**Overhead welding gantry with two hung six-axis robot arms**

**Who needs it**
- Builders of welding cells, who order it cell by cell for large, tall steel frames. 60 gantries a year.
- Two torches start at the ends of a long seam and meet in the middle, so the frame warps less.

**What it must do**
- Each arm: 12 kg payload, 1.85 m reach at the wrist centre. The load's centre of gravity may lie 100 mm ahead of the tool flange and 80 mm beside its axis.
- Seams up to 600 mm long, 2.0 to 2.5 m above the floor. Both torches reach all of a 0.9 m square under the middle of the gantry.
- Each arm turns a full circle (±180°) about the vertical.
- At least 150°/s on the three main axes and 300°/s at the wrist.
- The torch returns to a taught point within 0.2 mm.
- Welding current up to 300 A.

**Room and transport**
- At least 3.7 m free between the legs for the workpiece and its positioner.
- Within 11 × 2.4 m of floor, stair included, and 6.2 m high.
- Loads of at most 7.5 × 2.4 × 2.6 m; no lift above 3.5 t.

**Deck**
- Robot cabinets and welding sources stand on top, and technicians go up to them. 2.5 kN/m² on the deck, 300 N per metre sideways on every railing.

**Surroundings**
- Spatter, fume and grinding dust. No oil may drip on the workpiece.
- 400 V three-phase supply.

**Must fit**
- Tool flange to ISO 9409-1-40-4-M6.
- Concrete floor with M36 anchors.

**Safety and service**
- The arms hold their position when power fails. Each axis can be freed by hand with the drives off.
- Any motor can be changed with the arm still hanging. A replaced arm comes back to the same place.

# The design

**1. Seam height sets the beam height**

The torch tip lies 274 mm beyond the wrist centre along the flange axis, and 94 mm beside it. With the flange looking down, the torch stands at 45°, which suits fillet seams. Seams at 2.0 to 2.5 m then put the wrist at 2.27 to 2.77 m.

Links of 900 mm and √(795² + 115²) = 803 mm, with the shoulder 150 mm off axis 1, give 150 + 1,703 = 1,853 mm of reach. I hang the base face at 4,032 mm, so the shoulder is at 3,587 mm.

- At 2.0 m the wrist reaches 150 + √(1,703² − 1,314²) = 1,233 mm from axis 1. The far corner of the square is 1,026 mm away, so 207 mm remain for the 94 mm offset.
- Hung 0.5 m higher, the wrist is 1,814 mm below the shoulder and out of reach.
- Hung 0.5 m lower, a 2.5 m seam that puts the wrist right below axis 1 needs 348 mm from shoulder to wrist. The elbow's limit allows no less than 356 mm.
- Standing on the floor, an arm would need a pedestal over 0.6 m high, in the workpiece's way.

**2. Two beams, with the arms facing each other**

The arms hang 880 mm apart under a 30 mm cross plate, which is welded to the undersides of two beams. The arms' connectors face outward, where cables drop from the deck.

Load case: axis 2 peaks at 3.6 kNm. Over about 133 kg·m² that gives 27 rad/s², and 107 kg·m of moving mass then pushes with 2.9 kN. At the base this is 3.6 + 2.9 × 0.445 = 4.9 kNm; I take 5 kNm.

- Three M16 screws hold a base. The shortest lever is 365 mm, so one screw takes 5,000 / 0.365 = 13.7 kN plus 0.9 kN of weight: 93 MPa on 157 mm².
- The cross plate alone, 660 mm wide, sees 5 × 10⁶ / 99,000 = 51 MPa.
- Beams are welded H 350 × 350, I = 411 × 10⁶ mm⁴. A 2.9 kN jerk in mid-span moves one by 0.07 mm. A rolled HE 200 B would move 0.5 mm.
- Columns use the same section. Half of all weight and deck load on one column is about 50 kN, or 3 MPa.

**3. Four weldments for the lorry**

Two legs, the deck with its railing, and the stair are welded and painted apart. They join on site with M20 and M12 screws. The deck is the heaviest at about 3.2 t; the stair is the longest at about 6.7 m.

A 35° stair would take 6.4 m of floor and bring the gantry to 11.8 m. At 45° it is 9.9 m.

Deck plates of 6 mm lie on 60 × 60 × 8 angles every 681 mm, spanning 1,150 mm. At 2.5 kN/m² an angle carries 1.7 × 1,150² / 8 = 281,000 Nmm, or 40 MPa.

Two uprights in a railing bay would leave gaps of over 0.3 m, and ISO 14122-3 allows 180 mm. Four of 30 mm leave (1,000 − 4 × 30) / 5 = 176 mm. Toe boards of 100 × 5 mm keep dropped tools on the deck; the rear one is notched for the cables and the torch hose. Along the front the cable trays, 120 mm high with their lids, do the same, and short boards stand in the corners beside the ducts.

The stair's steps are 4,450 / 21 = 212 mm apart in plan. Treads of 200 mm would leave gaps of 12 mm, so they are 225 mm deep and overlap by 13 mm.

**4. What each axis needs and gets**

The payload's centre of gravity lies √((85 + 100)² + 80²) = 202 mm from the wrist centre. Group masses are estimates: lower arm 38 kg, elbow parts 30 kg, forearm with wrist 30 kg.

| Axis | Holding torque needed | Rated | Drive |
|---|---|---|---|
| 1 | none from gravity | 1,100 Nm | 3 kW, 134.4:1 |
| 2 | 224 + 397 + 280 + 149 = 1,050 Nm | 1,350 Nm | 3 kW, 145:1 |
| 3 | 118 + 132 + 15 = 265 Nm | 410 Nm | 1.3 kW, 121:1 |
| 4 | 12 × 9.81 × 0.202 = 24 Nm | 60 Nm | 0.4 kW, 60.5:1 |
| 5 | 24 Nm | 45 Nm | 0.4 kW, 59.4:1 |
| 6 | 12 × 9.81 × 0.08 = 9.4 Nm | 15 Nm | 0.4 kW, 45:1 |

Axes 1 to 3 use bought cycloidal reducers whose own main bearings carry the next link. Most planetary gearheads would need separate large bearings. Every motor has a spring-applied brake; on axis 2 it holds 24 × 145 = 3,480 Nm.

**5. Cables through the arm, torch hose outside**

The axis 1 reducer is hollow. Six cables pass its lined sleeve and twist over about 0.75 m between their last grip in the base and the frame. Rolling loops serve axes 2 and 3.

The axis 4 shaft has a 25 mm bore. It takes the wrist's leads but not the 36 mm torch hose, which hangs from the deck and passes a guide on the armhouse.

A fixed stop pin of 25 mm against a 24 mm screw head, at 172 mm radius, would cost 8° each way. So the pin swings aside, and axis 1 gets its full circle.

**6. Wrist motors in the forearm**

Motors at the elbow would need two more long shafts inside axis 4. Instead two 58 mm motors lie side by side behind the wrist, which is 144 mm wide without its covers. Each drives a spur stage and a hypoid set. Axis 6 goes on through a cross shaft and a small mitre pair, so its drive is limited to 25 Nm.

Shims set the hypoid backlash. Eccentric bushes set the last gear stage of axis 4.

**7. Keeping 300 A and oil where they belong**

A phenolic disc insulates the torch bracket from the flange. The torch is rated at 350 A and has a breakaway mount with a switch.

Lip seals, O-rings and flange sealant close the oil spaces. A diaphragm container takes up the swelling oil of axis 1.

**Making**

- 120 arms a year justify patterns. Base, frame, lower arm, gear case and tilt housing are sand-cast in ductile iron for stiffness. Armhouse, forearm and wrist are A356, because their mass loads axes 2 and 3.
- Castings get 1 to 3° of draft on most walls, stock on machined faces, and openings that also hold the cores.
- Reducer pilots are ground or fine-turned true to the motor pilots.
- Portal members are sawn flats and sections and cut plate, all S355. The arm pads are milled after welding, so that the bases lie flat.
- Small gears are hobbed from 16MnCr5 and case-hardened; the axis 4 shaft, trunnions, cross shaft and tool flange are turned from 42CrMo4.
- Bought: motors, reducers, hypoid and mitre gears, bearings, seals, connectors, torch.

**Assembly and service**

1. Bolt legs, deck and stair together on site.
2. Fit stop pin, cable grip and sleeve into the base, then the frame with drives 1 and 2.
3. Build the wrist on the bench, plug in its leads and join it to the forearm and armhouse. Screw the lower arm to reducer 2, and the armhouse with reducer 3 to the lower arm.
4. Draw in the other cables; fill with oil; fit covers and connector plate.
5. Turn the arm over and hang it on two guide sleeves and three M16 screws. Fit torch and hose.

Each motor sits on its own pilot with four screws. Support the arm first. Motors 1 to 4 open their gearboxes, so the oil is drained first; motors 3 and 4 also need the armhouse cover off. Motors 5 and 6 need the wrist taken off; it keeps its oil if the motors face up while one is changed.

**Check against the brief**

- Payload: met on holding torque. Reach: met, 1,853 mm.
- Seam zone: met for reach; paths free of collisions are to be tested.
- Full circle: met for the bare arm, with stops at 181.5°. Whether the torch hose follows all the way isn't shown, so its free length must be worked out before release.
- Speeds: 175°/s and 360°/s or more by the drives' ratings, one axis at a time. Axis 2 then turns its motor at 29.2 × 145 = 4,230 rpm, so full speed under load is to be tested. Axes 5 and 6 at full speed together could ask motor 6 for 3,750 + 2,700 rpm, so the controller must slow them.
- 0.2 mm repeatability: to be tested. The cross plate tilts a little under an outstretched arm; this should repeat at each taught point.
- Welding current: met by the torch's rating; insulation to be tested.
- Free width: met, 4.12 m between the foot plates and 4.02 m between the cap plates at the top.
- Floor and height: met, 9.9 × 2.1 m and 5.55 m, or 10.7 m long once the stair has its 0.8 m landing.
- Transport and lifts: met as drawn. The stair is 6.7 m long of 7.5 m, a leg 2.1 m wide of 2.4 m, and the deck 1.5 m high of 2.6 m. The deck weighs 1.7 t in beams, 0.7 t in deck plates and joists, 0.55 t in cross plate, pads and end plates, and 0.25 t in railing and trays: 3.2 t of 3.5 t. The landing will make the stair about 7.3 m long. That comes close to the limit, so its length is to be worked out again once the landing is drawn.
- Deck load: met, 40 MPa in the joists. Railings: met at the posts, at most about 165 MPa, in the lowest post of the stair. S355 yields at 355 MPa.
- Way up for technicians: missed until the stair has its landing and its handrails reach the deck railing.
- Dust and oil: to be tested.
- Supply, flange and anchors: met, with 400 V motors, four M6 threads on a 40 mm circle, and 48 mm holes for the M36 anchors.
- Holding without power: met. The brakes hold 3,480 Nm against 1,050 on axis 2, 968 Nm against 265 on axis 3, and at least 63 Nm against 24 on the wrist axes. Freeing by hand: missed. The buttons work while the cabinet still supplies 24 V, but they are 3.9 m up and need a work platform. Someone pinned by an arm can't wait for that, so before release each arm's six buttons must be repeated at floor level, with a battery behind them. Of the power connector's 32 contacts the motors take 24, and the supplies of brakes and buttons at least three. At most five are left for six more wires, so another way for these has to be worked out.
- Motor change: met, with the work named above. Arm location: met by the sleeves; accuracy to be tested.

**Weak spots I accept or leave open**

- The arms can touch: two turning radii of about 0.5 m exceed their 880 mm spacing. The controller must keep them apart.
- The torch hose limits wrist turns below the bare ±400°.
- The stair is one flight of 4.45 m, and ISO 14122-3 allows 4 m without a landing. Someone could fall all the way down, so before release it needs a landing about half-way. Where the stringers break, how strong they are at the bends and how the handrails follow has to be worked out. The model still lacks this landing, as well as the floor-level release buttons and their battery.
- At the top of the stair almost 0.4 m stay open on each side, between the ends of the handrails and the deck railing. Someone could fall through, so before release the handrails must be carried on to the railing's posts.
- Between the trays' lids and the lowest rail 30 mm stay open, so a tool left on a lid could roll off. Before release a 30 mm strip under that rail must close the gap; until then nothing may be laid there.
- At each duct 120 mm of the front have no toe board but the duct's back, which stands only 75 mm above the deck. Before release it must be made 25 mm higher.

design.py (build123d, millimetres) builds the pieces and their assembly, and ends with product, the parts list, where each made piece names the folder of its shop programs. Its other words: bodies: what moves as one, the first standing still; joins: how the copies of a body hold; joints: a tree, each at 0 in the pose drawn; couples: gears, screws, belts and cables; followers: pushed along until they touch; cables: drawn only; order: each copy with the way it comes from, and how far; show: about six seconds of the product at work; stands: false if it is held, hung or bolted down; mounted: what a wall, door or bench holds; yearly: how many are made in a year; spec: the ratings, loads, sizes and flows of such a product; drives: what moves each axis; tools: tool points with their payload. Part 1 of 5:

FILE: design.py
"""Welding gantry: a steel portal with two hung six-axis arms (12 kg, 1.85 m), each with its torch."""
import functools
import math
from bisect import bisect
from collections import defaultdict
from contextlib import contextmanager
from itertools import accumulate

from build123d import *


def polar(r, angle, centre=(0, 0)):
    return (centre[0] + r * math.cos(math.radians(angle)), centre[1] + r * math.sin(math.radians(angle)))


def ring(d, count, first=0, centre=(0, 0)):
    return [polar(d / 2, first + 360 * k / count, centre) for k in range(count)]


def four(u, v, centre=(0, 0)):
    return [(centre[0] + a * u, centre[1] + b * v) for a, b in ((1, 1), (-1, 1), (-1, -1), (1, -1))]


# ---------------------------------------------------------------- portal
H_SIZE, H_FLANGE, H_WEB = 350, 20, 12  # welded H section of beams and columns
H_CLEAR = H_SIZE - 2 * H_FLANGE
RIB_W, RIB_T = (H_SIZE - H_WEB) / 2, 12
BEAM_L, BEAM_Y, BEAM_Z, BEAM_RIB_PITCH = 5450, 750, 4100, 600
COLUMN_X, COLUMN_RIB_PITCH = 2360, 585
PLATE_T, CAP_L = 30, 700
CAP_BOLTS = four(270, 70)  # M20, the site joint between legs and deck
FOOT_W, ANCHORS = 600, four(245, 245)
COLUMN_L = BEAM_Z - 2 * PLATE_T
GUSSET_W, GUSSET_H, GUSSET_Y = 165, 290, 130
BAY = 2 * BEAM_Y - H_WEB
TIE_W, TIE_H, BRACE_W, BRACE_ANGLE, BRACE_Z = 200, 300, 100, 39, 3035
DUCT_W, DUCT_D, DUCT_T, DUCT_L, DUCT_X = 120, 58, 2, 4300, (-2400, 2290)
DUCT_FOOT, LID_LIP = 225, 20  # the open lower end, and the lips of all lids
DUCT_SCREWS = [(DUCT_D - LID_LIP / 2, 1000 * k) for k in range(-2, 3)]
TRAY_W, TRAY_H, TRAY_T, TRAY_L, TRAY_WINDOW, TRAY_WINDOW_Z = 200, 118, 2, 2284, (120, 64, 10), 55
TRAY_LID_W = TRAY_W + 2 * TRAY_T + 7
TRAY_X = [sum(DUCT_X) / 2 + side * (TRAY_L / 2 + 1) for side in (-1, 1)]
FRONT_OUTLET_X, REAR_OUTLET_X, HOSE_OUTLET_X = 190, 525, -1060  # the last two are in the rear wall
TRAY_OUTLETS = [[(1, HOSE_OUTLET_X)], [(-1, FRONT_OUTLET_X), (1, REAR_OUTLET_X)]]  # of each length: side, x
RAMP_L, RAMP_W, RAMP_H, RAMP_WAY, RAMP_Y = 1000, 420, 60, (112, 42), 100
DECK_T, DECK_PLATES, DECK_W, DECK_Z, DECK_EDGE = 6, 4, 1358, BEAM_Z + H_SIZE, BEAM_Y + H_SIZE / 2
DECK_GAP, DECK_PITCH, JOIST_W, JOIST_T = 2 * BEAM_Y - H_SIZE, DECK_W + 4, 60, 8
RAIL_W, BALUSTER_W, BALUSTER_GAP, POST_X, POST_PITCH, RAILING_BAYS, KNEE_RAIL_Z = 40, 30, 180, -2520, 1040, 5, 170  # the gap is the widest allowed
RAILING_H = 1100
BALUSTER_L, TRAY_Y = RAILING_H - KNEE_RAIL_Z - 1.5 * RAIL_W, RAIL_W + 2 + TRAY_LID_W / 2 - DECK_EDGE
OUTLET_Y, OUTLET_Z = TRAY_Y + TRAY_W / 2, DECK_Z + TRAY_WINDOW_Z
STAIR_X, STAIR_Y, STAIR_W, STAIR_ANGLE, STEPS = -BEAM_L / 2 - 2 * RIB_T, -435, 640, 45, 21
STAIR_BOLTS = four(250, 30, (0, 45))  # M12, the site joint between stair and deck
STRINGER_W, STRINGER_H, STRINGER_T, STRINGER_RIB_W, TREAD_W, TREAD_H = 240, 80, 8, 70, 225, 40
STRINGER_L = (DECK_Z / math.sin(math.radians(STAIR_ANGLE)) - STRINGER_W) / 2  # two lengths, butt-welded
GATE_POST_Y = STAIR_Y + STAIR_W / 2 + STRINGER_H
TOE_H, TOE_T, TOE_NOTCH = 100, 5, (125, 70)  # the notch lets the rear cables and hose out
TOE_END = POST_X + RAILING_BAYS * POST_PITCH - RAIL_W / 2 - TOE_T
TOE_SPANS = {  # along x, or along y for the end and the gate; the trays and the backs of the ducts close the rest of the front
    "End toe board": (RAIL_W / 2 - DECK_EDGE, DECK_EDGE - RAIL_W / 2), "Rear toe board": (POST_X, TOE_END),
    "Gate toe board": (GATE_POST_Y, DECK_EDGE - RAIL_W - TOE_T),
    "Left toe board": (POST_X - RAIL_W / 2, DUCT_X[0] - DUCT_W / 2), "Right toe board": (DUCT_X[1] + DUCT_W / 2 + 25, TOE_END)}
STANCHIONS, STANCHION_PITCH, STANCHION_L, HANDRAIL_W, HANDRAIL_L, MID_RAIL_H = 7, 600, 900, 30, 5800, 340
CROSS_W, PAD_T, PAD_L, PAD_W, PAD_X = 660, 38, 430, 560, 63
PAD_VENTS, PAD_STOCK = four(170, 120, (PAD_X, 0)), 2
ARM_X, ARM_Y, ARM_Z = 60, 440, BEAM_Z - PLATE_T - PAD_T

# ---------------------------------------------------------------- axes
# Each link is drawn as for a standing arm: x forward, y to the left, z away from the base face.
SHOULDER, LOWER_ARM, ELBOW_OFFSET, FOREARM, FLANGE_X = (150, 445), 900, 115, 795, 85
CHAIN = [((0, 0, 0), "+Z"), ((SHOULDER[0], 0, SHOULDER[1]), "+Y"), ((0, 0, LOWER_ARM), "+Y"),
         ((0, 0, ELBOW_OFFSET), "+X"), ((FOREARM, 0, 0), "+Y"), ((0, 0, 0), "+X")]
LINKS = ["base", "frame", "lower arm", "armhouse", "forearm", "tilt", "flange"]
RANGES = [(-180, 180), (-95, 155), (-180, 75), (-400, 400), (-120, 120), (-400, 400)]
SPEEDS = [175, 175, 175, 360, 360, 500]
TORQUES = [(1100, 2700), (1350, 3600), (410, 1200), (60, 120), (45, 90), (15, 25)]  # N m, rated and at the drive's current limit
PAYLOAD_KG = 12
ARMS = {"front": (-1, (66, -28, -150, 0, -12, 0)), "rear": (1, (-61, -81, -87, 150, 30, -120))}  # side of the portal, axis angles

# ---------------------------------------------------------------- bought drives
DRAFT, STOCK, RUN_OUT, SLIP, TIGHT, BEARING_FIT = 1.5, 2.5, 2, 0.03, 0.02, 0.01
CLEARANCE = {3: 3.4, 4: 4.5, 5: 5.5, 6: 6.6, 8: 9, 10: 11, 12: 13.5, 16: 18, 20: 22}
PITCH = {3: 0.5, 4: 0.7, 5: 0.8, 6: 1, 8: 1.25, 10: 1.5, 12: 1.75, 16: 2}
KEYS = {8: (2, 1), 10: (3, 1.4), 12: (4, 1.8), 19: (6, 2.8), 22: (6, 2.8), 46: (8, 3.3)}  # shaft: key's width, depth of the hub's keyway
MOTORS = {  # catalogue sizes
    "Large": dict(square=130, corner=14, flange=14, length=200, pilot=110, nose=3.5, circle=145, screw=8, shaft=22, shoulder=8, tip=34, oring=(112, 2.5), leads=(8, 5)),
    "Medium": dict(square=108, corner=25, flange=10, length=175, pilot=95, nose=3, circle=115, screw=6, shaft=19, shoulder=6, tip=32, oring=(97, 2), leads=(6, 4)),
    "Small": dict(square=58, corner=6.5, flange=6, length=125, pilot=40, nose=2.5, circle=63, screw=4, shaft=8, shoulder=3, tip=25, oring=(42, 1.5), leads=(6, 4))}
PILOT_PLAY, CARRIER_O_RING = 0.15, (70, 2)
REDUCERS = {  # from the output face: the case's steps (diameter, end), its seat and screws, the carrier and its screws
    1: dict(start=8, case=[(284, 72), (215, 78)], seat=72, head=38, circle=244, count=12, screw=10, oring=(265, 3), carrier=200, out=(160, 8, 12)),
    2: dict(start=15, case=[(196, 45), (238, 70), (198, 100)], seat=70, head=45, circle=220, count=12, screw=10, oring=(200, 2), carrier=160, out=(120, 12, 12)),
    3: dict(start=13, case=[(148, 37), (183, 55), (146, 67)], seat=55, head=37, circle=167, count=10, screw=8, oring=(148, 2), carrier=115, out=(90, 10, 8))}

# ---------------------------------------------------------------- base
BASE_PLAN = [(0, 0, 162), (-380, 146, 22), (-380, -146, 22)]  # corner circles: x, y, radius
BASE_H, BASE_TOP, BASE_WALL, BASE_FLOOR, BASE_REAR = 185, 195, 10, 14, -397
BASE_BOLTS, FOOT_R, FOOT_H = [(245, 0), (-120, 225), (-120, -225)], 31, 26
FOOT_ROOTS = [(90, 0, 82), (-120, 85, 82), (-120, -85, 82)]
GUIDE_D, GUIDE_L = 25, 16
HATCH_D, HATCH_COVER_D, HATCH_Z, HATCH_SCREWS = 226, 268, 6, ring(248, 6, 30)
CARRIER_Z, CARRIER_HEADS_Z = BASE_TOP - 5, 173
SLEEVE_D, SLEEVE_BORE, SLEEVE_COLLAR, SLEEVE_TOP = 60, 52, (84, 4), 318
PANEL_W, PANEL_H, PANEL_T, PANEL_Z, WINDOW = 304, 160, 4, 92, (270, 122)
PANEL_SCREWS = [(y, PANEL_Z + z) for y in (-143, 0, 143) for z in (-71, 71)]
POWER_AT, POWER_CUTOUT, SIGNAL_AT, BATTERY_AT = (-72, 58), (82, 35), (5, 58), (82, 58)
POWER_SCREWS, BATTERY_SCREWS = four(51.5, 16, POWER_AT), ring(84, 2, 0, BATTERY_AT)  # Han 16 B bulkhead housing
SMB_SIZE, SMB_AT, BRAKE_SIZE, BRAKE_AT, BOARD_T, STANDOFF = (136, 64), (-63, 118), (120, 50), (71, 120), 1.6, 12
SMB_HOLES, BRAKE_HOLES = four(SMB_SIZE[0] / 2 - 4, SMB_SIZE[1] / 2 - 4), four(BRAKE_SIZE[0] / 2 - 4, BRAKE_SIZE[1] / 2 - 4)
BUTTONS = [(16 * k - 40, 8) for k in range(6)]
SMB_PLUGS = {"supply": (40, -24), "battery": (58, -8), "motor 1": (-42, 24), "motor 2": (-14, 24), "trunk": (24, 24)}
BRAKE_PLUGS = {"supply": (40, -16), "motor 1": (18, -16), "motor 2": (-12, -16), "trunk": (-38, -16)}
GASKET_T, REBATE_DEPTH, PANEL_REBATE, WRIST_REBATE = 1, 0.8, (282, 132, 17), (140, 82, 16)
GRIP_X, GRIP_Z, GRIP_SIZE, GRIP_HOLE, GRIP_SCREWS = -260, 80, (80, 36, 4), 56, [(-25, 24), (25, 24)]  # the harness bracket
GRIP_BOLTS = [(GRIP_X + z, y) for y, z in GRIP_SCREWS]
EARTH_AT, LUG_T = polar(95, 157.5), 4
LANES = {"power trunk": (-9, -12, 12), "signal trunk": (-16, 2, 8), "power 1": (8, -14, 8), "resolver 1": (17, -4, 5),
         "power 2": (11, 13, 8), "resolver 2": (-6, 17, 5)}  # the cables in the sleeve: x, y, diameter

# ---------------------------------------------------------------- frame
GEARS_1 = (1.5, 28, 112)  # module, pinion, wheel
MOTOR_1_AT = (-GEARS_1[0] * (GEARS_1[1] + GEARS_1[2]) / 2, 0)
TABLE_PLAN = [(0, 0, 147), (-160, 52, 30), (-160, -52, 30)]
TABLE_Z, TABLE_TOP, CHAMBER_Z, MOTOR_1_Z = CARRIER_Z + REDUCERS[1]["seat"], 314, 288, 310
UPRIGHT = [(*SHOULDER, 148), (105, 325, 56)]
FRAME_FACE, FRAME_SIDE, MOTOR_2_Y, MOTOR_WELL = -45, 82, 15, 194
FRAME_REAR, GUARD_SCREWS = -176, [(-30, 288), (21, 288)]
FRAME_CLAMP_AT, FRAME_CLAMP_Z = (SHOULDER[0], -38), SHOULDER[1] + 146
GUARD_W, GUARD_D, GUARD_H, GUARD_Z, GUARD_T = 108, 100, 325, 264, 5
GUARD_HOLES = [(1, CLEARANCE[8]), (-1, 15)]  # in one leg for the screws, in the other for the key
TANK_H, TANK_SCREWS = 170, [(0, 180), (0, 280)]
OIL_HOLES, OIL_Z, FRAME_PLUG_AT = [(-15, 84), (-15, -84)], TABLE_TOP - 2, polar(86, 0, SHOULDER)
VENT_AT, VENT_Y, VENT_THREAD = (0, 20), -REDUCERS[1]["case"][0][0] / 2, 10  # the hung arm's vent and oil level hole, in the reducer's case

# ---------------------------------------------------------------- end stops, 1.5 degrees past each range
STOP_R, STOP_D, STOP_ENDS, STOP_PIVOT_Z, STOP_SWING = 172, 25, (-12, 62), 196, 31  # axis 1: a pin that swings aside, so that the frame reaches 180 both ways
STOP_AT, STOP_BOSS, STOP_SLOT, STOP_TOP = (-STOP_R, 0), (50, 96, 10), (STOP_D + 1, 68, 12.9), 228
DAMPER_D, DAMPER_H, DAMPER_STUD, STOP_DRAFT = 30, 25, 14, 1.1
# Axes 2 and 3: a lug of the lower arm runs onto dampers that stand on cast abutments.
# ends: the lug's angle at each end of the range, and its way there; half: from there to the damper; the rest are levels along y, and the abutment's thickness
STOPS = {2: dict(at=SHOULDER, r=140, half=17, ends=[(90 - RANGES[1][0], 1), (90 - RANGES[1][1], -1)], lug=(-128, -52), abutment=(0, -112), dampers=(-64, -95), thick=40),
         3: dict(at=(0, 0), r=118, half=14, ends=[(RANGES[2][0] - 90, -1), (RANGES[2][1] - 90, 1)], lug=(-150, -94), abutment=(-86, -123), dampers=(-107,), thick=30)}

# ---------------------------------------------------------------- lower arm
ARM_MID, ARM_OUT, ARM_WALL = -182, -238, 8
ARM_ROWS = [(*row, ARM_MID) for row in [  # along the arm; rear and front edge; outer and inner face; fullness
    (-124, -124, 124, -235, -122, 4.5), (15, -124, 122, -235, -122, 4.5), (140, -112, 88, -234, -122, 4.2), (270, -100, 80, -232, -124, 4),
    (480, -90, 94, -230, -130, 4), (690, -80, 84, -230, -140, 4), (800, -82, 82, -232, -145, 4.2), (890, -90, 90, -234, -147, 4.5),
    (990, -90, 90, -234, -147, 4.5)]]
ARM_ENDS = dict(start=124, end=90, at=Plane((0, 0, 0), x_dir=(0, 0, 1), z_dir=(0, 1, 0)))
HOUSE_FLOOR = -88
HUBS = {  # reducer: centre, carrier's seat, screw heads, diameters of boss and opening
    2: dict(at=(0, 0), seat=FRAME_FACE - REDUCERS[2]["seat"], heads=-137, boss=190, opening=150),
    3: dict(at=(0, LOWER_ARM), seat=HOUSE_FLOOR - REDUCERS[3]["seat"], heads=-161, boss=148, opening=112)}
HUB_PLUGS, HUB_COVER_T, LUG_ANGLES = 36, 5, {2: 90, 3: -90}
LUGS_AT = {axis: polar(STOPS[axis]["r"], angle, HUBS[axis]["at"]) for axis, angle in LUG_ANGLES.items()}
ARM_WINDOWS, ARM_WINDOW = (330, 480, 630), (46, 56)
LOOP_R, LOOP_ANGLE = 170, 102  # where the shoulder's cable loop ends
ARM_CLAMPS = [(polar(LOOP_R, LOOP_ANGLE), -118, -LOOP_ANGLE), ((-12, 700), -138, 160)]  # harness clamps: place, seat, turn

# ---------------------------------------------------------------- armhouse
HOUSE_SIDE = [(141.5, 203, 24), (40, 200, 30), (-118, 140, 32), (-56, -18, 58), (36, -68, 44), (141.5, 2, 24)]
COVER_CROWN = [(92, 160, 22), (45, 160, 22), (-30, 95, 24), (-34, 0, 34), (30, -32, 30), (92, 22, 22)]
HOUSE_RIM, HOUSE_FRONT, HOUSE_WALL, FRONT_WALL, MOTOR_3_Y = 116, 160, 10, 22, -56
COVER_SIDE = [(min(x, HOUSE_FRONT - r), z, r) for x, z, r in HOUSE_SIDE]
COVER_SKIRT, COVER_TOP, COVER_WALL, COVER_GRIP = 20, 178, 6, 15
COVER_SCREWS = [(148, 208), (40, 219), (-134, 154), (-122, 55), (-84, -56), (45, -100), (108, -44), (150, 75)]
COVER_MOUNTS = [(68, 62), (-33, -9)]
JUNCTION_AT, JUNCTION_Y, JUNCTION_H = (-66, 134), -70, 36
JUNCTION_SCREWS = ring(76, 2, 0, JUNCTION_AT)
GLAND_ANGLE = 42
GLAND_AT, GLAND_WAYS = polar(122, GLAND_ANGLE), (-6, 8)
TRUNKS, CLAMP_WAYS = (12, 8), (14, 28)  # power and signal trunk of the harness
INPUTS = {1: dict(d=84, end=CHAMBER_Z - 3 - CARRIER_Z), 2: dict(d=40, end=MOTOR_2_Y - HUBS[2]["seat"], motor="Large"),
          3: dict(d=32, end=MOTOR_3_Y - HUBS[3]["seat"], motor="Medium")}  # the reducers' input gears

# ---------------------------------------------------------------- axis 4, about its own line
GEARS_4A, GEARS_4B, SHIFT_4 = (0.8, 20, 110), (1, 13, 143), 0.3
MOTOR_LASH, OUTPUT_LASH = 0.03, 0.01
COUNTER_ANGLE, MOTOR_4_ANGLE = -65, 52
COUNTER_AT = polar(GEARS_4B[0] * (GEARS_4B[1] + GEARS_4B[2]) / 2, COUNTER_ANGLE)
MOTOR_4_AT = polar(GEARS_4A[0] * (GEARS_4A[1] + GEARS_4A[2]) / 2, MOTOR_4_ANGLE, COUNTER_AT)
UNIT_SIZE, UNIT_AT = (186, 220, 20), (13, -19)
UNIT_SCREWS = four(75, 90, UNIT_AT)
UNIT_DOWELS, UNIT_TIES, HOUSE_DOWELS = [(-36, -112), (91, 42)], [(-66, -82), (20, 82)], [(60, -109), (-62, 40)]
CASE_X, CASE_FLANGE, CASE_DOME, NOSE_X = HOUSE_FRONT + 14, 16, 220, 305
CASE_PLUG_AT, CASE_PLUG_Z = (240, 0), 72
REAR_BEARING_X, FRONT_BEARING_X, WHEEL_4_X, SHAFT_FLANGE_X = HOUSE_FRONT - 2, 267, 202, 290
SEAL_SLEEVE_X, SEAL_SLEEVE_L = REAR_BEARING_X + 12, 6
COUNTER_WHEEL_X, COUNTER_TEETH, COUNTER_BORE, WHEEL_4_BORE = CASE_X + 2, (186, 204), 10 + BEARING_FIT - TIGHT, 46
BUSH_D, BUSH_L, BUSH_THROW, COUNTER_FLOAT = 26, 7, 0.1, 0.2
BUSH_AT, COUNTER_END = polar(BUSH_THROW, COUNTER_ANGLE + 90, COUNTER_AT), COUNTER_TEETH[1] + 8
TUBE_X, TUBE_SCREWS, TUBE_SPIGOT = NOSE_X + 2, ring(76, 8, 22.5), 60
SHAFT_4_ENDS, SHAFT_4_BORE = (REAR_BEARING_X - 12, TUBE_X + 4), 25
HOSE_D, HOSE_CLAMP_Y, HOSE_CLAMP_H = 36, 20, 50
HOSE_CLAMP_SCREWS = ring(70, 2, 90)

# ---------------------------------------------------------------- forearm and wrist, about the wrist centre
WRIST_REAR, WRIST_R, WRIST_SIDE, FORK_GAP = -195, 57, 72, 36
TUBE_END, TUBE_WALL = FOREARM + WRIST_REAR, 6
TUBE_ROWS = [(x, -y, y, -z, z, n, 0) for x, y, z, n in [
    (298, 53, 53, 2), (330, 50, 50, 2), (380, 44, 44, 2), (440, 45, 42, 2.2), (495, 60, 41, 3), (540, WRIST_SIDE, 40, 4.5),
    (568, WRIST_SIDE, 41, 5), (592, WRIST_SIDE, 51, 6), (610, WRIST_SIDE, 52, 6)]]
WRIST_SCREWS, WRIST_DOWELS = four(32, 45) + ring(90, 2, 90), [(16, 45), (-16, -45)]
SIDE_COVER, SIDE_COVER_T = [(0, 0, 52), (-172, 34, 12), (-172, -34, 12)], 5
SIDE_SCREWS = ring(92, 4, 45) + [(-168, 39.5), (-168, -39.5)]
GEARS_5, WRIST_MOTOR_Y, PINION_ANGLE = (0.8, 20, 36), 30, 45
PINION_AT = polar(GEARS_5[0] * (GEARS_5[1] + GEARS_5[2]) / 2, PINION_ANGLE, (WRIST_MOTOR_Y, 0))
MOTOR_ROOM, MOTOR_PLATE_X, MOTOR_PLATE_T, MOTOR_PLATE_SCREWS = (136, 76, 14), -125, 8, four(28, 33.5) + ring(127, 2)
HYPOIDS = {5: (33, 3.6), 6: (25, 5.1)}  # teeth of the wheel, and lead of its single-start, left-hand pinion
PINION_D, PINION_ADDENDUM, PINION_TEETH, WHEEL_RIM = 11, 1.1, (-39, -25.5), (62, 80)
PINION_BEARINGS, PINION_BEARING, PINION_END, WHEEL_HUB = (-102, -79), (15, 35, 11), 12, 15
THRUST_X, THRUST_L = PINION_BEARINGS[1] + PINION_BEARING[2], 4
KEEPER_T, KEEPER_D, KEEPER_PITCH, KEEPER_KEY, KEEPER_THREAD = 5, 36, 1.5, 27, 7.5
KEEPER_X, SPACER_L = PINION_BEARINGS[0] - KEEPER_T, PINION_BEARINGS[1] - PINION_BEARINGS[0] - PINION_BEARING[2]
TILT_R, TILT_SIDE, TILT_BACK, TILT_NOSE, TILT_ROOM = 42, 34, -30, 73, (47, 42, 7)
TILT_COVER_SCREWS = four(29, 15)
TRUNNION_D, TRUNNION_IN, TRUNNION_OUT, TRUNNION_END, SEAL_Y = 35, TILT_SIDE - 2, 49, 52, FORK_GAP + 1.5
WHEEL_Y, WHEEL_WEB, SHIM_T = {5: 58.5, 6: 62.5}, 5, 0.5
TRUNNION_SCREWS, CROSS_SCREWS, WHEEL_DOWELS = ring(27, 6), ring(27, 4, 45), ring(27, 2, 90)
WHEEL_CHAMBER, BOSS_D, BOSS_Y = 82, 56, TRUNNION_OUT + 3  # the boss holds the double-row bearing beside the axis 5 wheel
NEEDLE_Y, NEEDLE_RACE = TILT_ROOM[0] / 2 + 1, (10 + BEARING_FIT, 12 + TIGHT)
CROSS_BEARING, CROSS_BEARING_Y, CROSS_SEAT = (10, 19, 7), TRUNNION_IN + 3, 19.1
WHEEL_BEARING, CUP_Y, CUP_BORE = (45, 58, 7), (TRUNNION_OUT + 1, WHEEL_Y[6] - 1), 38  # inside the axis 6 wheel, on a cup of the hollow trunnion
CROSS_SHOULDER, WHEEL_BEARING_Y = CROSS_BEARING_Y + CROSS_BEARING[2], CUP_Y[1] - WHEEL_BEARING[2]
MITRE, MITRE_FRONT, MITRE_RECESS, MITRE_BACK, MITRE_FLATS = (2, 18), 11, 21, 23, 8
MITRE_BEARING = (15, 32, 13)  # behind the driven mitre gear
FLANGE_BEARING_X, FLANGE_SCREWS, FLANGE_DOWEL = 52, ring(40, 4, 45), (0, 20)  # ISO 9409-1-40-4-M6

# ---------------------------------------------------------------- zero marks, by which the resolvers' turn counts are set
ZERO_MARKS = {  # way, level, place
    "Base": [("+Y", 159, (0, 165))], "Frame": [("+Y", 147, (0, 272)), ("+Z", FRAME_CLAMP_Z, (SHOULDER[0] + 12, -38))],
    "Lower arm": [("+Z", 152, (12, -60)), ("-Z", 768, (0, -102))], "Armhouse": [("-Z", -97, (0, -72))],
    "Gear case": [("+Z", 66, (285, 0))], "Forearm tube": [("+Z", 51, (318, 0))], "Wrist housing": [("+Z", 56, (0, 42))],
    "Tilt housing": [("+Z", 41, (0, 27)), ("-Z", -33, (62, 0))], "Tool flange": [("-Y", -25, (0, 79))]}

# ---------------------------------------------------------------- torch
INSULATOR_T, INSULATOR_WEB, BRACKET_CORNER = 22, 8.4, 20
BRACKET_PILOT, (BRACKET_DOWEL, *BRACKET_SCREWS) = 20, ring(48, 4, 90)
BRACKET_W, BRACKET_T, BRACKET_R, BRACKET_TAIL, BRACKET_RISE, BRACKET_ARM, TORCH_ANGLE = 64, 8, 10, 34, 160, 95, 45
TORCH_AT, TORCH_D, TORCH_TIP, TORCH_SCREWS = 58, 32, 170, ring(48, 4, 45)
TORCH_SPIGOT, TORCH_SPIGOT_L = Pos(0, 0, -34) * Rot(110, 0, 0), 55


# ================================================================ features
AXES = {"X": Vector(1, 0, 0), "Y": Vector(0, 1, 0), "Z": Vector(0, 0, 1)}
CENTRE = [(0, 0)]
FEATURES = []


def towards(way):
    return AXES[way[1]] * (1 if way[0] == "+" else -1)


def spot(way, level, at=(0, 0)):
    """The point at a level along an axis; at holds its two other coordinates."""
    u, v = at
    return Vector({"X": (level, u, v), "Y": (u, level, v), "Z": (u, v, level)}[way[-1]])


def seat(way, level, at=(0, 0), turn=0):
    """A place on the face that looks that way, with z pointing out of it."""
    return Plane(spot(way, level, at), AXES["Y" if way[1] == "X" else "X"], towards(way)).location * Rot(0, 0, turn)


def features(make):
    """A piece, and its machined features in the order in which they are drawn."""
    FEATURES.clear()
    return make(), list(FEATURES)


def note(kind, **sizes):
    FEATURES.append(dict(kind=kind, **sizes))


def spun(contour, way="+Z", at=(0, 0)):
    """A body of revolution through (diameter, level) points."""
    points = [(d / 2, 0, z) for k, (d, z) in enumerate(contour) if (d, z) != contour[k - 1]]
    return seat(way, 0, at) * Solid.revolve(Face(Wire.make_polygon(points)), 360, Axis.Z)


def plug(way, d, start, end, at=(0, 0), draft=3):
    """A boss or core print that narrows from its start to its end."""
    return spun([(0, start), (d, start), (d - 2 * abs(end - start) * math.tan(math.radians(draft)), end), (0, end)], way, at)


def outline(corners, inset=0):
    """The face round corner circles (u, v, radius) that are listed anticlockwise."""
    circles = [(Vector(u, v), r - inset) for u, v, r in corners]
    normals = [math.atan2((b - a).Y, (b - a).X) - math.acos((ra - rb) / (b - a).length) for (a, ra), (b, rb) in zip(circles, circles[1:] + circles[:1])]
    edges = []
    for k, (centre, r) in enumerate(circles):
        start, end = normals[k - 1], normals[k]
        ways = [Vector(math.cos(a), math.sin(a)) for a in (start, start + (end - start) % math.tau / 2, end)]
        following, radius = circles[(k + 1) % len(circles)]
        edges += [Edge.make_three_point_arc(*(centre + w * r for w in ways)), Edge.make_line(centre + ways[2] * r, following + ways[2] * radius)]
    return Face(Wire(edges))


def layer(axis, level, corners, inset=0):
    return Pos(spot(axis, level)) * ({"X": Plane.YZ, "Y": Plane.XZ, "Z": Plane.XY}[axis] * outline(corners, inset))


def oblong(w, h, r, centre=(0, 0)):
    return [(u, v, r) for u, v in four(w / 2 - r, h / 2 - r, centre)]


def block(axis, corners, start, end, edge=0, inset=0, draft=DRAFT):
    """An outline drawn from start to end with draft, and rounded at its far edge."""
    lean = abs(end - start) * math.tan(math.radians(draft))
    solid = Solid.make_loft([layer(axis, start, corners, inset).outer_wire(), layer(axis, end, corners, inset + lean).outer_wire()], ruled=True)
    return solid.fillet(edge, [e for e in solid.edges() if abs(e.center().dot(AXES[axis]) - end) < 1e-4]) if edge else solid


def wedge(axis, low, high, pull, reach=400):
    """All between two levels, with draft to both sides of the parting."""
    lean, along, out = reach * math.tan(math.radians(DRAFT)), AXES[axis], AXES[pull]
    side = along.cross(out) * reach
    points = [(low, 0), (low + lean, -reach), (high - lean, -reach), (high, 0), (high - lean, reach), (low + lean, reach)]
    return Solid.extrude(Face(Wire.make_polygon([along * a + out * b - side for a, b in points])), side * 2)


def cut(tool, way, level, points):
    add([seat(way, level, at) * tool for at in points], mode=Mode.SUBTRACT)


def face(name, way, level, size, at=(0, 0), stock=STOCK):
    """A flat right across the piece."""
    note("face", name=name, way=way, level=level, size=size, points=[at], above=stock)
    cut(Pos(-size[0] / 2, -size[1] / 2) * Solid.make_box(*size, stock + 1), way, level, [at])


def bore(name, way, level, d, depth, points=CENTRE, core=0, above=0, lead=0, fit=False, island=0):
    """A round seat with a flat floor. core: the hole that is there; above: metal over the level; lead: its chamfer; island: a boss that stays in its middle."""
    note("bore", name=name, way=way, level=level, d=d, depth=depth, points=points, core=core, above=above, lead=lead, fit=fit, island=island)
    top = above + 0.01
    cut(spun([(island, -depth), (d, -depth), *([(d, -lead), (d + 2 * lead, 0)] if lead else []), (d + 2 * lead, top), (island, top)]), way, level, points)


def pocket(name, way, level, size, depth, at=(0, 0), above=0, cored=0):
    """A pocket of a width, height and corner radius; cored: how deep the casting has it already."""
    note("pocket", name=name, way=way, level=level, size=size, depth=depth, points=[at], above=above, cored=cored)
    cut(Solid.extrude(Pos(0, 0, -depth) * outline(oblong(*size)), (0, 0, depth + above + 0.01)), way, level, [at])


def point_of(d):
    return d / 2 * math.tan(math.radians(31))


def drill(name, way, level, d, depth, points, above=0):
    """Drilled holes, through or blind."""
    note("drill", name=name, way=way, level=level, d=d, depth=depth, points=points, above=above)
    cut(spun([(0, -depth - point_of(d)), (d, -depth), (d, above + 0.01), (0, above + 0.01)]), way, level, points)


def tap(name, way, level, m, depth, points, above=0, pitch=None):
    """Tapped holes, drilled three pitches deeper than their thread."""
    pitch = pitch or PITCH[m]
    core, drilled = round(m - pitch + 0.01, 1), depth + 3 * pitch
    note("tap", name=name, way=way, level=level, m=m, pitch=pitch, d=core, depth=drilled, thread=depth, points=points, above=above)
    cut(spun([(0, -drilled - point_of(core)), (core, -drilled), (core, -depth), (m, -depth), (m, above + 0.01), (0, above + 0.01)]), way, level, points)


def thread_in(name, way, level, m, pitch, depth, points):
    """A fine thread in the mouth of a bore."""
    note("thread_in", name=name, way=way, level=level, m=m, pitch=pitch, thread=depth, points=points)
    cut(spun([(0, -depth), (m, -depth), (m, 0.01), (0, 0.01)]), way, level, points)


def ream(name, way, level, d, depth, points, run_out=1):
    """Dowel holes, H7."""
    core, drilled = d - 0.2, depth + run_out
    note("ream", name=name, way=way, level=level, size=d, d=core, depth=drilled, reamed=depth, points=points, above=0)
    cut(spun([(0, -drilled - point_of(core)), (core, -drilled), (core, -depth), (d, -depth), (d, 0.01), (0, 0.01)]), way, level, points)


def stepped(start, steps, edge, inside=False):
    """The contour through steps (diameter, end), with every outer corner chamfered."""
    sign, contour = -1 if inside else 1, []
    for k, (d, end) in enumerate(steps):
        for level, way, other in ((start, 1, k - 1), (end, -1, k + 1)):
            c = min(edge, sign * (d - steps[other][0]) / 2) if 0 <= other < len(steps) else edge
            contour += [(d - 2 * sign * c, level), (d, level + way * edge)][::way] if c > 0 and d else [(d, level)]
        start = end
    contour = [(round(d, 4), round(z, 4)) for d, z in contour]
    return [p for k, p in enumerate(contour) if k == 0 or p != contour[k - 1]]


def turned(start, outside, inside=0, edge=0.5, way="+Z"):
    """A turned body: its steps (diameter, end) outside, and its bore or the steps inside."""
    inside = inside if isinstance(inside, list) else [(inside, outside[-1][1])]
    outer, inner = stepped(start, outside, edge), stepped(start, inside, edge, True)
    note("turn", axis=way[1], outer=outer, inner=inner)
    add(spun(outer + inner[::-1], way))


def half_tooth(module, count, r, shift, backlash):
    """Half the angle that an involute tooth of 20 degrees takes up at a radius."""
    pitch, angle = module * count / 2, math.radians(20)
    a = math.acos(min(pitch * math.cos(angle) / r, 1))
    thick = module * (math.pi / 2 + 2 * shift * math.tan(angle)) - backlash
    return math.degrees(thick / (2 * pitch) + math.tan(angle) - angle - math.tan(a) + a)


def teeth(module, count, start, end, shift=0, backlash=MOTOR_LASH):
    """Involute teeth of 20 degrees about z, the first on +x."""
    note("teeth", module=module, count=count, start=start, end=end, shift=shift, backlash=backlash)
    pitch, angle = module * count / 2, math.radians(20)
    base, root, tip = pitch * math.cos(angle), pitch + (shift - 1.25) * module, pitch + (shift + 1.1) * module
    foot = max(base, root)

    def half(r):
        return half_tooth(module, count, r, shift, backlash)

    edges = []
    for middle in (360 * k / count for k in range(count)):
        for side in (-1, 1):
            edges.append(Edge.make_three_point_arc(*(polar(r, middle + side * half(r)) for r in (foot, (foot + tip) / 2, tip))))
            if foot > root:
                edges.append(Edge.make_line(polar(root, middle + side * half(foot)), polar(foot, middle + side * half(foot))))
        edges.append(Edge.make_line(polar(tip, middle - half(tip)), polar(tip, middle + half(tip))))
        edges.append(Edge.make_line(polar(root, middle + half(foot)), polar(root, middle + 360 / count - half(foot))))
    gaps = Face(Wire.make_circle(tip + module), [Wire(edges)])
    extrude(Pos(0, 0, start) * gaps, end - start, dir=(0, 0, 1), mode=Mode.SUBTRACT)


def keyway(shaft, start, end):
    """A hub's keyway on +x, DIN 6885."""
    width, depth = KEYS[shaft]
    note("keyway", w=width, to=shaft / 2 + depth, start=start, end=end)
    add(Pos(0, -width / 2, start) * Solid.make_box(shaft / 2 + depth, width, end - start), mode=Mode.SUBTRACT)


def keyseat(way, shaft, at, length, depth):
    """A shaft's closed keyseat, DIN 6885 A, along z."""
    width = KEYS[shaft][0]
    note("slot", name="keyseat", way=way, level=shaft / 2, width=width, length=length, depth=depth, points=[(0, at)], above=0.1)
    with BuildSketch(seat(way, shaft / 2 - depth, (0, at)), mode=Mode.PRIVATE) as slot:
        SlotOverall(length, width, rotation=90)
    extrude(slot.sketch, depth + 1, mode=Mode.SUBTRACT)


def flats(way, level, across, length):
    """Two driving flats on a shaft's end."""
    note("flats", name="driving flats", way=way, level=level, across=across, depth=length, points=CENTRE, above=0)
    for turn in (0, 180):
        add(seat(way, level, turn=turn) * Pos(-across, across / 2, -length) * Solid.make_box(2 * across, across, length + 1), mode=Mode.SUBTRACT)


def motor_screws(size, at=(0, 0)):
    return ring(MOTORS[size]["circle"], 4, 45, at)


def motor_seat(size, way, level, at, thread, core=0):
    motor = MOTORS[size]
    bore("motor pilot", way, level, motor["pilot"], motor["nose"] + 0.5, [at], core=core, lead=0.4, fit=True)
    tap("motor screws", way, level, motor["screw"], thread, motor_screws(size, at))


def swung(corners, angle, centre=(0, 0)):
    return [(*polar(v, angle + 90, polar(u, angle, centre)), r) for u, v, r in corners]


def damper_lines(axis):
    """The angle of each damper about its axis, and the way in which the lug comes."""
    stop = STOPS[axis]
    return [(end + way * (1 + stop["half"]), way) for end, way in stop["ends"]]


def abutments(axis):
    stop = STOPS[axis]
    return [block("Y", swung(oblong(DAMPER_D + 6, stop["thick"], 4, (stop["r"], way * (DAMPER_H + stop["thick"] - 1) / 2)), angle, stop["at"]), *stop["abutment"],
                  edge=1, draft=STOP_DRAFT) for angle, way in damper_lines(axis)]


def damper_seats(axis):
    """The places of the dampers on the drafted face of each abutment."""
    stop = STOPS[axis]
    root = stop["abutment"][0]
    return [[seat("-Y", root, stop["at"], angle) * Pos(stop["r"], way * (DAMPER_H - 1) / 2) * Rot(way * (90 - STOP_DRAFT), 0, 0) * Pos(0, way * (root - y))
             for y in stop["dampers"]] for angle, way in damper_lines(axis)]


def damper_threads(axis):
    places, depth, core = sum(damper_seats(axis), []), DAMPER_STUD + 2, 6.8
    note("tap", name="damper studs", m=8, pitch=PITCH[8], d=core, depth=depth + 4, thread=depth, places=places)
    hole = spun([(0, -depth - 4 - point_of(core)), (core, -depth - 4), (core, -depth), (8, -depth), (8, 0.1), (0, 0.1)])
    add([place * hole for place in places], mode=Mode.SUBTRACT)


def stop_lug(axis):
    """Each flank comes square onto its dampers."""
    stop, corner = STOPS[axis], 5
    flanks = [swung([(stop["r"] + u * (DAMPER_D / 2 - corner), -side * (DAMPER_H / 2 + corner), corner) for u in (side, -side)], side * stop["half"]) for side in (-1, 1)]
    return block("Y", swung(sum(flanks, []), LUG_ANGLES[axis], HUBS[axis]["at"]), stop["lug"][0], stop["lug"][1] + STOCK, draft=STOP_DRAFT)


def zero_marks(piece):
    """Drilled dots, which line up in pairs across a joint when its axis stands at zero."""
    for way, level, at in ZERO_MARKS[piece]:
        drill("zero marks", way, level, 3, 1, [at], above=2)


def case_dowel(axis, at=(0, 0)):
    return polar(REDUCERS[axis]["circle"] / 2, 0, at)


def carrier_dowel(axis, at=(0, 0), hand=1):
    circle, count, _ = REDUCERS[axis]["out"]
    return polar(circle / 2, hand * 180 / count, at)


def case_screws(axis, at=(0, 0)):
    reducer = REDUCERS[axis]
    return ring(reducer["circle"], reducer["count"], 180 / reducer["count"], at)


def carrier_screws(axis, at=(0, 0)):
    return ring(*REDUCERS[axis]["out"][:2], 0, at)


def hub_cover_screws(axis, at=(0, 0)):
    return ring((HUBS[axis]["boss"] + HUBS[axis]["opening"]) / 2 - 2, 4, 45, at)


# ================================================================ lofted bodies
def section(x, y0, y1, z0, z1, n, mid, slope):
    """The outline across x: y0 to y1 wide at height mid, z0 to z1 high; n is 2 for an ellipse and 6 for nearly square."""
    y, half, edges = (y0 + y1) / 2, (y1 - y0) / 2, []
    for high in (z1 - mid, z0 - mid):
        lean = min(slope * abs(high), 0.6 * half)
        turns = [k * math.pi / 400 for k in range(401)]
        rise = [abs(math.sin(t)) ** (2 / n) if 0 < k < 400 else 0 for k, t in enumerate(turns)]
        fine = [Vector(x, y + (half - lean * r) * math.copysign(abs(math.cos(t)) ** (2 / n), math.cos(t)), mid + high * r) for t, r in zip(turns, rise)]
        run = [0, *accumulate((b - a).length for a, b in zip(fine, fine[1:]))]
        spots = [(bisect(run, s := run[-1] * k / 12) - 1, s) for k in range(1, 12)]
        points = [fine[0], *(fine[i] + (fine[i + 1] - fine[i]) * ((s - run[i]) / (run[i + 1] - run[i])) for i, s in spots), fine[-1]]
        ways = [Vector(0, -lean, way * high).normalized() * (run[-1] / 12) for way in (1, -1)]
        edges.append(Edge.make_spline(points, ways, parameters=list(range(13)), scale=False))
    return Wire(edges)


def barrel_end(row, depth):
    """Rows that close an end as a barrel about z."""
    x, y0, y1, z0, z1, n, mid = row
    y, rows = (y0 + y1) / 2, []
    for f in (0.12, 0.2, 0.3, 0.4, 0.5, 0.6, 0.7, 0.8, 0.87, 0.93, 0.97, 0.99, 1):
        fz = 1 - (1 - f) ** 4 * 1.3
        rows.append((x + depth * (1 - math.sqrt(1 - f * f)), y + (y0 - y) * f, y + (y1 - y) * f, mid + (z0 - mid) * fz, mid + (z1 - mid) * fz, n, mid))
    return rows


def even(rows):
    """Rows at even steps, on curves that pass through the given ones and never overshoot them."""
    steps = [math.hypot(b[0] - a[0], max(abs(v - u) for u, v in zip(a[1:5], b[1:5]))) for a, b in zip(rows, rows[1:])]
    rates = [[(v - u) / h for u, v in zip(a, b)] for a, b, h in zip(rows, rows[1:], steps)]
    slopes = [rates[0], *([2 * p * q / (p + q) if p * q > 0 else 0 for p, q in zip(a, b)] for a, b in zip(rates, rates[1:])), rates[-1]]
    out, count = [], min(max(round(sum(steps) / 15), 20), 40)
    for i in range(count):
        s, k = i * sum(steps) / (count - 1), 0
        while k < len(steps) - 1 and s > steps[k]:
            s, k = s - steps[k], k + 1
        t, h = s / steps[k], steps[k]
        out.append([(1 + 2 * t) * (1 - t) ** 2 * a + t * (1 - t) ** 2 * h * p + t * t * (3 - 2 * t) * b + t * t * (t - 1) * h * q
                    for a, b, p, q in zip(rows[k], rows[k + 1], slopes[k], slopes[k + 1])])
    return out


def lofted(rows, wall=0, start=None, end=None, at=Plane.XY):
    """A smooth solid along x through rows (x, y0, y1, z0, z1, n, mid), or with a wall the room inside it; start and end close it as barrels."""
    def near(some, k):
        return some[max(k - 1, 0)], some[min(k + 1, len(some) - 1)]

    def inner(k, i):
        a, b = near(rows, k)
        return rows[k][i] + wall * math.hypot(1, (b[i] - a[i]) / (b[0] - a[0])) * (1 if i % 2 else -1)

    laid = [(r[0], *(inner(k, i) for i in range(1, 5)), *r[5:]) for k, r in enumerate(rows)]
    if start:
        laid = barrel_end((laid[0][0] + wall, *laid[0][1:]), start - wall) + laid[1:]
    if end:
        laid = laid[:-1] + barrel_end((laid[-1][0] - wall, *laid[-1][1:]), wall - end)[::-1]
    laid, wires = even(laid), []
    for k, row in enumerate(laid):
        a, b = near(laid, k)
        steep = min(math.hypot(1, max(abs(b[1] - a[1]), abs(b[2] - a[2])) / (b[0] - a[0])), 4)
        wires.append(at * section(*row, math.tan(math.radians(DRAFT)) * steep))
    return Solid.make_loft(wires)


# ================================================================ castings: the body as poured, its core with prints, and the machining
@functools.cache
def base_body():
    with BuildPart(mode=Mode.PRIVATE) as body:
        add(block("Z", BASE_PLAN, -STOCK, BASE_H, edge=14, draft=1.1))
        feet = [block("Z", [(*at, FOOT_R), root], -STOCK, FOOT_H + STOCK, edge=5, draft=3) for at, root in zip(BASE_BOLTS, FOOT_ROOTS)]
        add([plug("+Z", 256, BASE_H - 5, BASE_TOP + STOCK, draft=20), *feet])
        fillet(body.edges(Select.NEW), 10)
        add(block("Z", oblong(*STOP_BOSS, STOP_AT), BASE_H - 2, STOP_TOP, edge=3))
    return body.part


@functools.cache
def base_core():
    with BuildPart(mode=Mode.PRIVATE) as core:
        add(block("Z", [(max(x, BASE_REAR + 30), y, r) for x, y, r in BASE_PLAN], BASE_FLOOR, BASE_H - BASE_FLOOR, edge=6, inset=BASE_WALL, draft=1.1))
        add(plug("+Z", HATCH_D - 4, BASE_FLOOR + 1, -45))
        add(plug("+Z", SLEEVE_D, BASE_H - 20, BASE_TOP + 35))
    return core.part


def make_base():
    with BuildPart() as base:
        add(base_body())
        add(base_core(), mode=Mode.SUBTRACT)
        face("mounting face", "-Z", 0, (690, 516), (-65, 0))
        bore("hatch recess", "-Z", 0, HATCH_COVER_D + 1, HATCH_Z, core=HATCH_D - 8)
        bore("hatch", "-Z", HATCH_Z, HATCH_D, BASE_FLOOR - HATCH_Z + 1, core=HATCH_D - 8)
        bore("guide sleeve seats", "-Z", 0, GUIDE_D, GUIDE_L / 2 + 0.5, BASE_BOLTS[1:], lead=0.5, fit=True)
        bore("seats of the screw heads", "-Z", CARRIER_HEADS_Z, 20, 0, carrier_screws(1), above=STOCK)
        bore("earth seat", "-Z", CARRIER_HEADS_Z, 22, 0, [EARTH_AT], above=STOCK)
        tap("earth screw", "-Z", CARRIER_HEADS_Z, 6, 9, [EARTH_AT])
        tap("hatch screws", "-Z", HATCH_Z, 5, 10, HATCH_SCREWS)
        bore("heads of the bracket screws", "-Z", 0, 11, 7, GRIP_BOLTS)
        drill("bracket screws", "-Z", 7, CLEARANCE[6], BASE_FLOOR - 6, GRIP_BOLTS)
        bore("top face", "+Z", BASE_TOP, 256, 0, core=SLEEVE_D - 6, above=STOCK)
        bore("carrier seat", "+Z", BASE_TOP, REDUCERS[1]["carrier"], BASE_TOP - CARRIER_Z, core=SLEEVE_D - 6, lead=0.8, fit=True)
        bore("sleeve seat", "+Z", CARRIER_Z, *SLEEVE_COLLAR, core=SLEEVE_D - 6, lead=0.5, fit=True)
        bore("bolt seats", "+Z", FOOT_H, 36, 0, BASE_BOLTS, above=STOCK)
        drill("carrier screws", "+Z", CARRIER_Z, CLEARANCE[12], 21, carrier_screws(1))
        drill("mounting holes", "+Z", FOOT_H, CLEARANCE[16], FOOT_H + 1, BASE_BOLTS)
        ream("carrier dowel", "+Z", CARRIER_Z, 6, 8, [carrier_dowel(1)], run_out=0)
        pocket("slot of the stop pin", "+Z", STOP_TOP, STOP_SLOT, STOP_TOP - STOP_PIVOT_Z + 18, STOP_AT, above=0.5)
        ream("pivot of the stop pin", "-X", -STOP_R - STOP_BOSS[0] / 2, 10, STOP_BOSS[0] + 1, [(0, STOP_PIVOT_Z)])
        zero_marks("Base")
        face("connector face", "-X", BASE_REAR, (340, 196), (0, PANEL_Z), stock=6)
        pocket("window", "-X", BASE_REAR, (*WINDOW, 11), 24, (0, PANEL_Z))
        pocket("gasket rebate", "-X", BASE_REAR, PANEL_REBATE, REBATE_DEPTH, (0, PANEL_Z))
        tap("plate screws", "-X", BASE_REAR, 6, 11, PANEL_SCREWS)
    return base.part


@functools.cache
def frame_body():
    with BuildPart(mode=Mode.PRIVATE) as body:
        add(block("Z", TABLE_PLAN, TABLE_Z - 10, TABLE_TOP + 2, edge=14, draft=0))
        add(wedge("Z", TABLE_Z - 5.5, TABLE_TOP, "Y"), mode=Mode.INTERSECT)
        add(wedge("X", FRAME_REAR - 4, 200, "Y"), mode=Mode.INTERSECT)
        add(block("Y", UPRIGHT, 0, FRAME_SIDE, edge=42))
        add(block("Y", UPRIGHT, 0, FRAME_FACE - STOCK, edge=4))
        nose = oblong(84, TABLE_TOP - TABLE_Z + 4, 8, (STOP_R - 20, (TABLE_TOP + TABLE_Z) / 2 - 2))
        add([block("Y", nose, 0, side * 22, edge=4) for side in (1, -1)])
        add(abutments(2))
    return body.part


@functools.cache
def frame_core():
    with BuildPart(mode=Mode.PRIVATE) as core:
        add(block("Y", UPRIGHT, -18, FRAME_SIDE - 11, edge=31, inset=11))
        add(Pos(0, -50, TABLE_TOP - 100) * Solid.make_box(400, 200, 102), mode=Mode.SUBTRACT)
        add(plug("+Y", 226, -20, MOTOR_2_Y + STOCK, SHOULDER, draft=8), mode=Mode.SUBTRACT)
        add(plug("+Y", MOTOR_WELL, MOTOR_2_Y + 20, FRAME_SIDE + 40, SHOULDER, draft=2))
        add(plug("+Y", 48, MOTOR_2_Y + 10, -20, SHOULDER))
        add(plug("+Y", REDUCERS[2]["case"][-1][0] - 2 * STOCK, -15, FRAME_FACE - 40, SHOULDER, draft=2))
        add(spun([(0, 190), (190, 194), (190, CHAMBER_Z - 5), (0, CHAMBER_Z - 2)]))
    return core.part

def make_frame():
    with BuildPart() as frame:
        add(frame_body())
        add(frame_core(), mode=Mode.SUBTRACT)
        face("reducer face", "-Z", TABLE_Z, (392, 300), (2, 0), stock=5.5)
        bore("reducer pilot", "-Z", TABLE_Z, REDUCERS[1]["case"][-1][0], 7, core=186, lead=0.8, fit=True)
        bore("gear chamber", "-Z", TABLE_Z + 7, 196, CHAMBER_Z - TABLE_Z - 13, core=186)
        bore("chamber roof", "-Z", CHAMBER_Z - 6, 196, 6)
        bore("seal seat", "-Z", CHAMBER_Z, 75, 8, lead=0.8, fit=True)
        bore("sleeve hole", "-Z", CHAMBER_Z + 8, SLEEVE_D + 4, TABLE_TOP - CHAMBER_Z - 7)
        bore("pinion room", "-Z", TABLE_Z, 50, MOTOR_1_Z - TABLE_Z - 2, [MOTOR_1_AT])
        tap("reducer screws", "-Z", TABLE_Z, 10, 19, case_screws(1))
        ream("reducer dowel", "-Z", TABLE_Z, 6, 8, [case_dowel(1)])
        tap("striker", "-Z", TABLE_Z, 16, 33, [(STOP_R, 0)])
        face("clamp seat", "+Z", FRAME_CLAMP_Z, (60, 110), (SHOULDER[0], 5))
        tap("clamp screw", "+Z", FRAME_CLAMP_Z, 6, 12, [FRAME_CLAMP_AT])
        pocket("motor face", "+Z", MOTOR_1_Z, (134, 134, 12), 0, MOTOR_1_AT, above=TABLE_TOP - MOTOR_1_Z)
        motor_seat("Large", "+Z", MOTOR_1_Z, MOTOR_1_AT, 13)
        tap("oil holes", "+Z", OIL_Z, 10, OIL_Z - CHAMBER_Z + 2, OIL_HOLES, pitch=1)
        bore("shoulder face", "-Y", FRAME_FACE, 242, 0, [SHOULDER], core=186, above=STOCK)
        bore("shoulder pilot", "-Y", FRAME_FACE, REDUCERS[2]["case"][-1][0], 29, [SHOULDER], core=186, lead=0.5, fit=True)
        bore("shoulder floor", "-Y", FRAME_FACE + 29, REDUCERS[2]["case"][-1][0], 4, [SHOULDER], core=40, fit=True)
        tap("shoulder screws", "-Y", FRAME_FACE, 10, 18, case_screws(2, SHOULDER))
        ream("shoulder dowel", "-Y", FRAME_FACE, 6, 8, [case_dowel(2, SHOULDER)])
        damper_threads(2)
        zero_marks("Frame")
        bore("motor face", "+Y", MOTOR_2_Y, 184, 0, [SHOULDER], core=40, above=STOCK)
        motor_seat("Large", "+Y", MOTOR_2_Y, SHOULDER, 13, core=40)
        tap("oil hole", "+Y", MOTOR_2_Y, 10, 29, [FRAME_PLUG_AT], pitch=1)
        face("guard face", "-X", FRAME_REAR, (170, 64), (0, CHAMBER_Z - 3), stock=6)
        tap("guard screws", "-X", FRAME_REAR, 8, 14, GUARD_SCREWS)
    return frame.part


@functools.cache
def lower_arm_body():
    with BuildPart(mode=Mode.PRIVATE) as body:
        add(lofted(ARM_ROWS, **ARM_ENDS))
        for hub in HUBS.values():
            d, out, top = hub["boss"], ARM_OUT - STOCK, hub["seat"] + 5 + STOCK
            add(spun([(0, out), (d, out), (d + 10, ARM_MID), (d, top), (0, top)], "+Y", hub["at"]))
            add(plug("+Y", 66, top + 2, hub["seat"] - 7, hub["at"], draft=16), mode=Mode.SUBTRACT)
        add([stop_lug(axis) for axis in STOPS])
        for at, level, _ in ARM_CLAMPS:
            add(plug("+Y", 26, level - 14, level, at))
    return body.part


@functools.cache
def lower_arm_core():
    with BuildPart(mode=Mode.PRIVATE) as core:
        add(lofted(ARM_ROWS, ARM_WALL, **ARM_ENDS))
        for hub in HUBS.values():
            add(plug("+Y", hub["boss"] + 4, hub["seat"] + 5, hub["heads"] - STOCK, hub["at"], draft=15), mode=Mode.SUBTRACT)
            add(plug("+Y", hub["boss"] + 6, ARM_OUT, ARM_OUT + 17, hub["at"], draft=15), mode=Mode.SUBTRACT)
            add(plug("+Y", hub["opening"] - 3, ARM_OUT + 22, ARM_OUT - 35, hub["at"], draft=2))
        for axis, at in LUGS_AT.items():  # a rib across the arm backs each stop lug
            add(block("Y", oblong(280, 64, 12, at), STOPS[axis]["lug"][0] + 10, STOPS[axis]["lug"][0] - 12, draft=20), mode=Mode.SUBTRACT)
        add([plug("+Y", 30, level, level - 20, at, draft=15) for at, level, _ in ARM_CLAMPS], mode=Mode.SUBTRACT)
        for z in ARM_WINDOWS:
            add(block("Y", oblong(*ARM_WINDOW, 10, (0, z)), ARM_MID + 15, -95, draft=2))
    return core.part


def make_lower_arm():
    with BuildPart() as arm:
        add(lower_arm_body())
        add(lower_arm_core(), mode=Mode.SUBTRACT)
        for axis, hub in HUBS.items():
            at, level, screw = hub["at"], hub["seat"], REDUCERS[axis]["out"][2]
            bore("cover face", "-Y", ARM_OUT, hub["boss"] + 4, 0, [at], core=hub["opening"] - 8, above=STOCK)
            bore("cover pilot", "-Y", ARM_OUT, hub["opening"], 18, [at], core=hub["opening"] - 8, lead=0.5)
            bore("seats of the screw heads", "-Y", hub["heads"], 2 * screw, 0, carrier_screws(axis, at), above=STOCK)
            tap("cover screws", "-Y", ARM_OUT, 5, 9, hub_cover_screws(axis, at))
            bore("hub face", "+Y", level + 5, hub["boss"] + 4, 0, [at], core=54, above=STOCK)
            bore("carrier seat", "+Y", level + 5, REDUCERS[axis]["carrier"], 5, [at], core=54, lead=0.8, fit=True)
            drill("carrier screws", "+Y", level, CLEARANCE[screw], level - hub["heads"] + 1, carrier_screws(axis, at))
            tap("oil holes", "+Y", level - 7, 10, level - hub["heads"], ring(HUB_PLUGS, 2, 0, at), pitch=1)
            ream("carrier dowels", "+Y", level, 6, 8, [carrier_dowel(axis, at, -1)], run_out=0)
            bore("end of the stop lug", "+Y", STOPS[axis]["lug"][1], 76, 0, [LUGS_AT[axis]], above=STOCK)
        zero_marks("Lower arm")
        for at, level, _ in ARM_CLAMPS:
            tap("clamp screw", "+Y", level, 6, 11, [at])
    return arm.part


@functools.cache
def armhouse_body():
    with BuildPart(mode=Mode.PRIVATE) as body:
        add(block("Y", HOUSE_SIDE, HOUSE_RIM + STOCK, HOUSE_FLOOR - STOCK, edge=10, draft=1.05))
        add(abutments(3))
    return body.part


@functools.cache
def armhouse_core():
    with BuildPart(mode=Mode.PRIVATE) as core:
        side = [(min(x, HOUSE_FRONT - FRONT_WALL - r + HOUSE_WALL), z, r) for x, z, r in HOUSE_SIDE]
        add(block("Y", side, HOUSE_RIM + STOCK, HOUSE_FLOOR + 12, edge=6, inset=HOUSE_WALL, draft=1.2))
        add(plug("+Y", 190, HOUSE_FLOOR, MOTOR_3_Y + STOCK, draft=5), mode=Mode.SUBTRACT)
        add([plug("+Y", 18, HOUSE_FLOOR, JUNCTION_Y + STOCK, at) for at in JUNCTION_SCREWS], mode=Mode.SUBTRACT)
        add([plug("+Y", 24, HOUSE_RIM + 5, HOUSE_RIM - 26, at, draft=5) for at in COVER_SCREWS[1:-1]], mode=Mode.SUBTRACT)
        add(block("Y", side, HOUSE_RIM + STOCK, HOUSE_RIM + 60, inset=HOUSE_WALL, draft=3))
    return core.part


def on_axis_4(points):
    return [(y, z + ELBOW_OFFSET) for y, z in points]
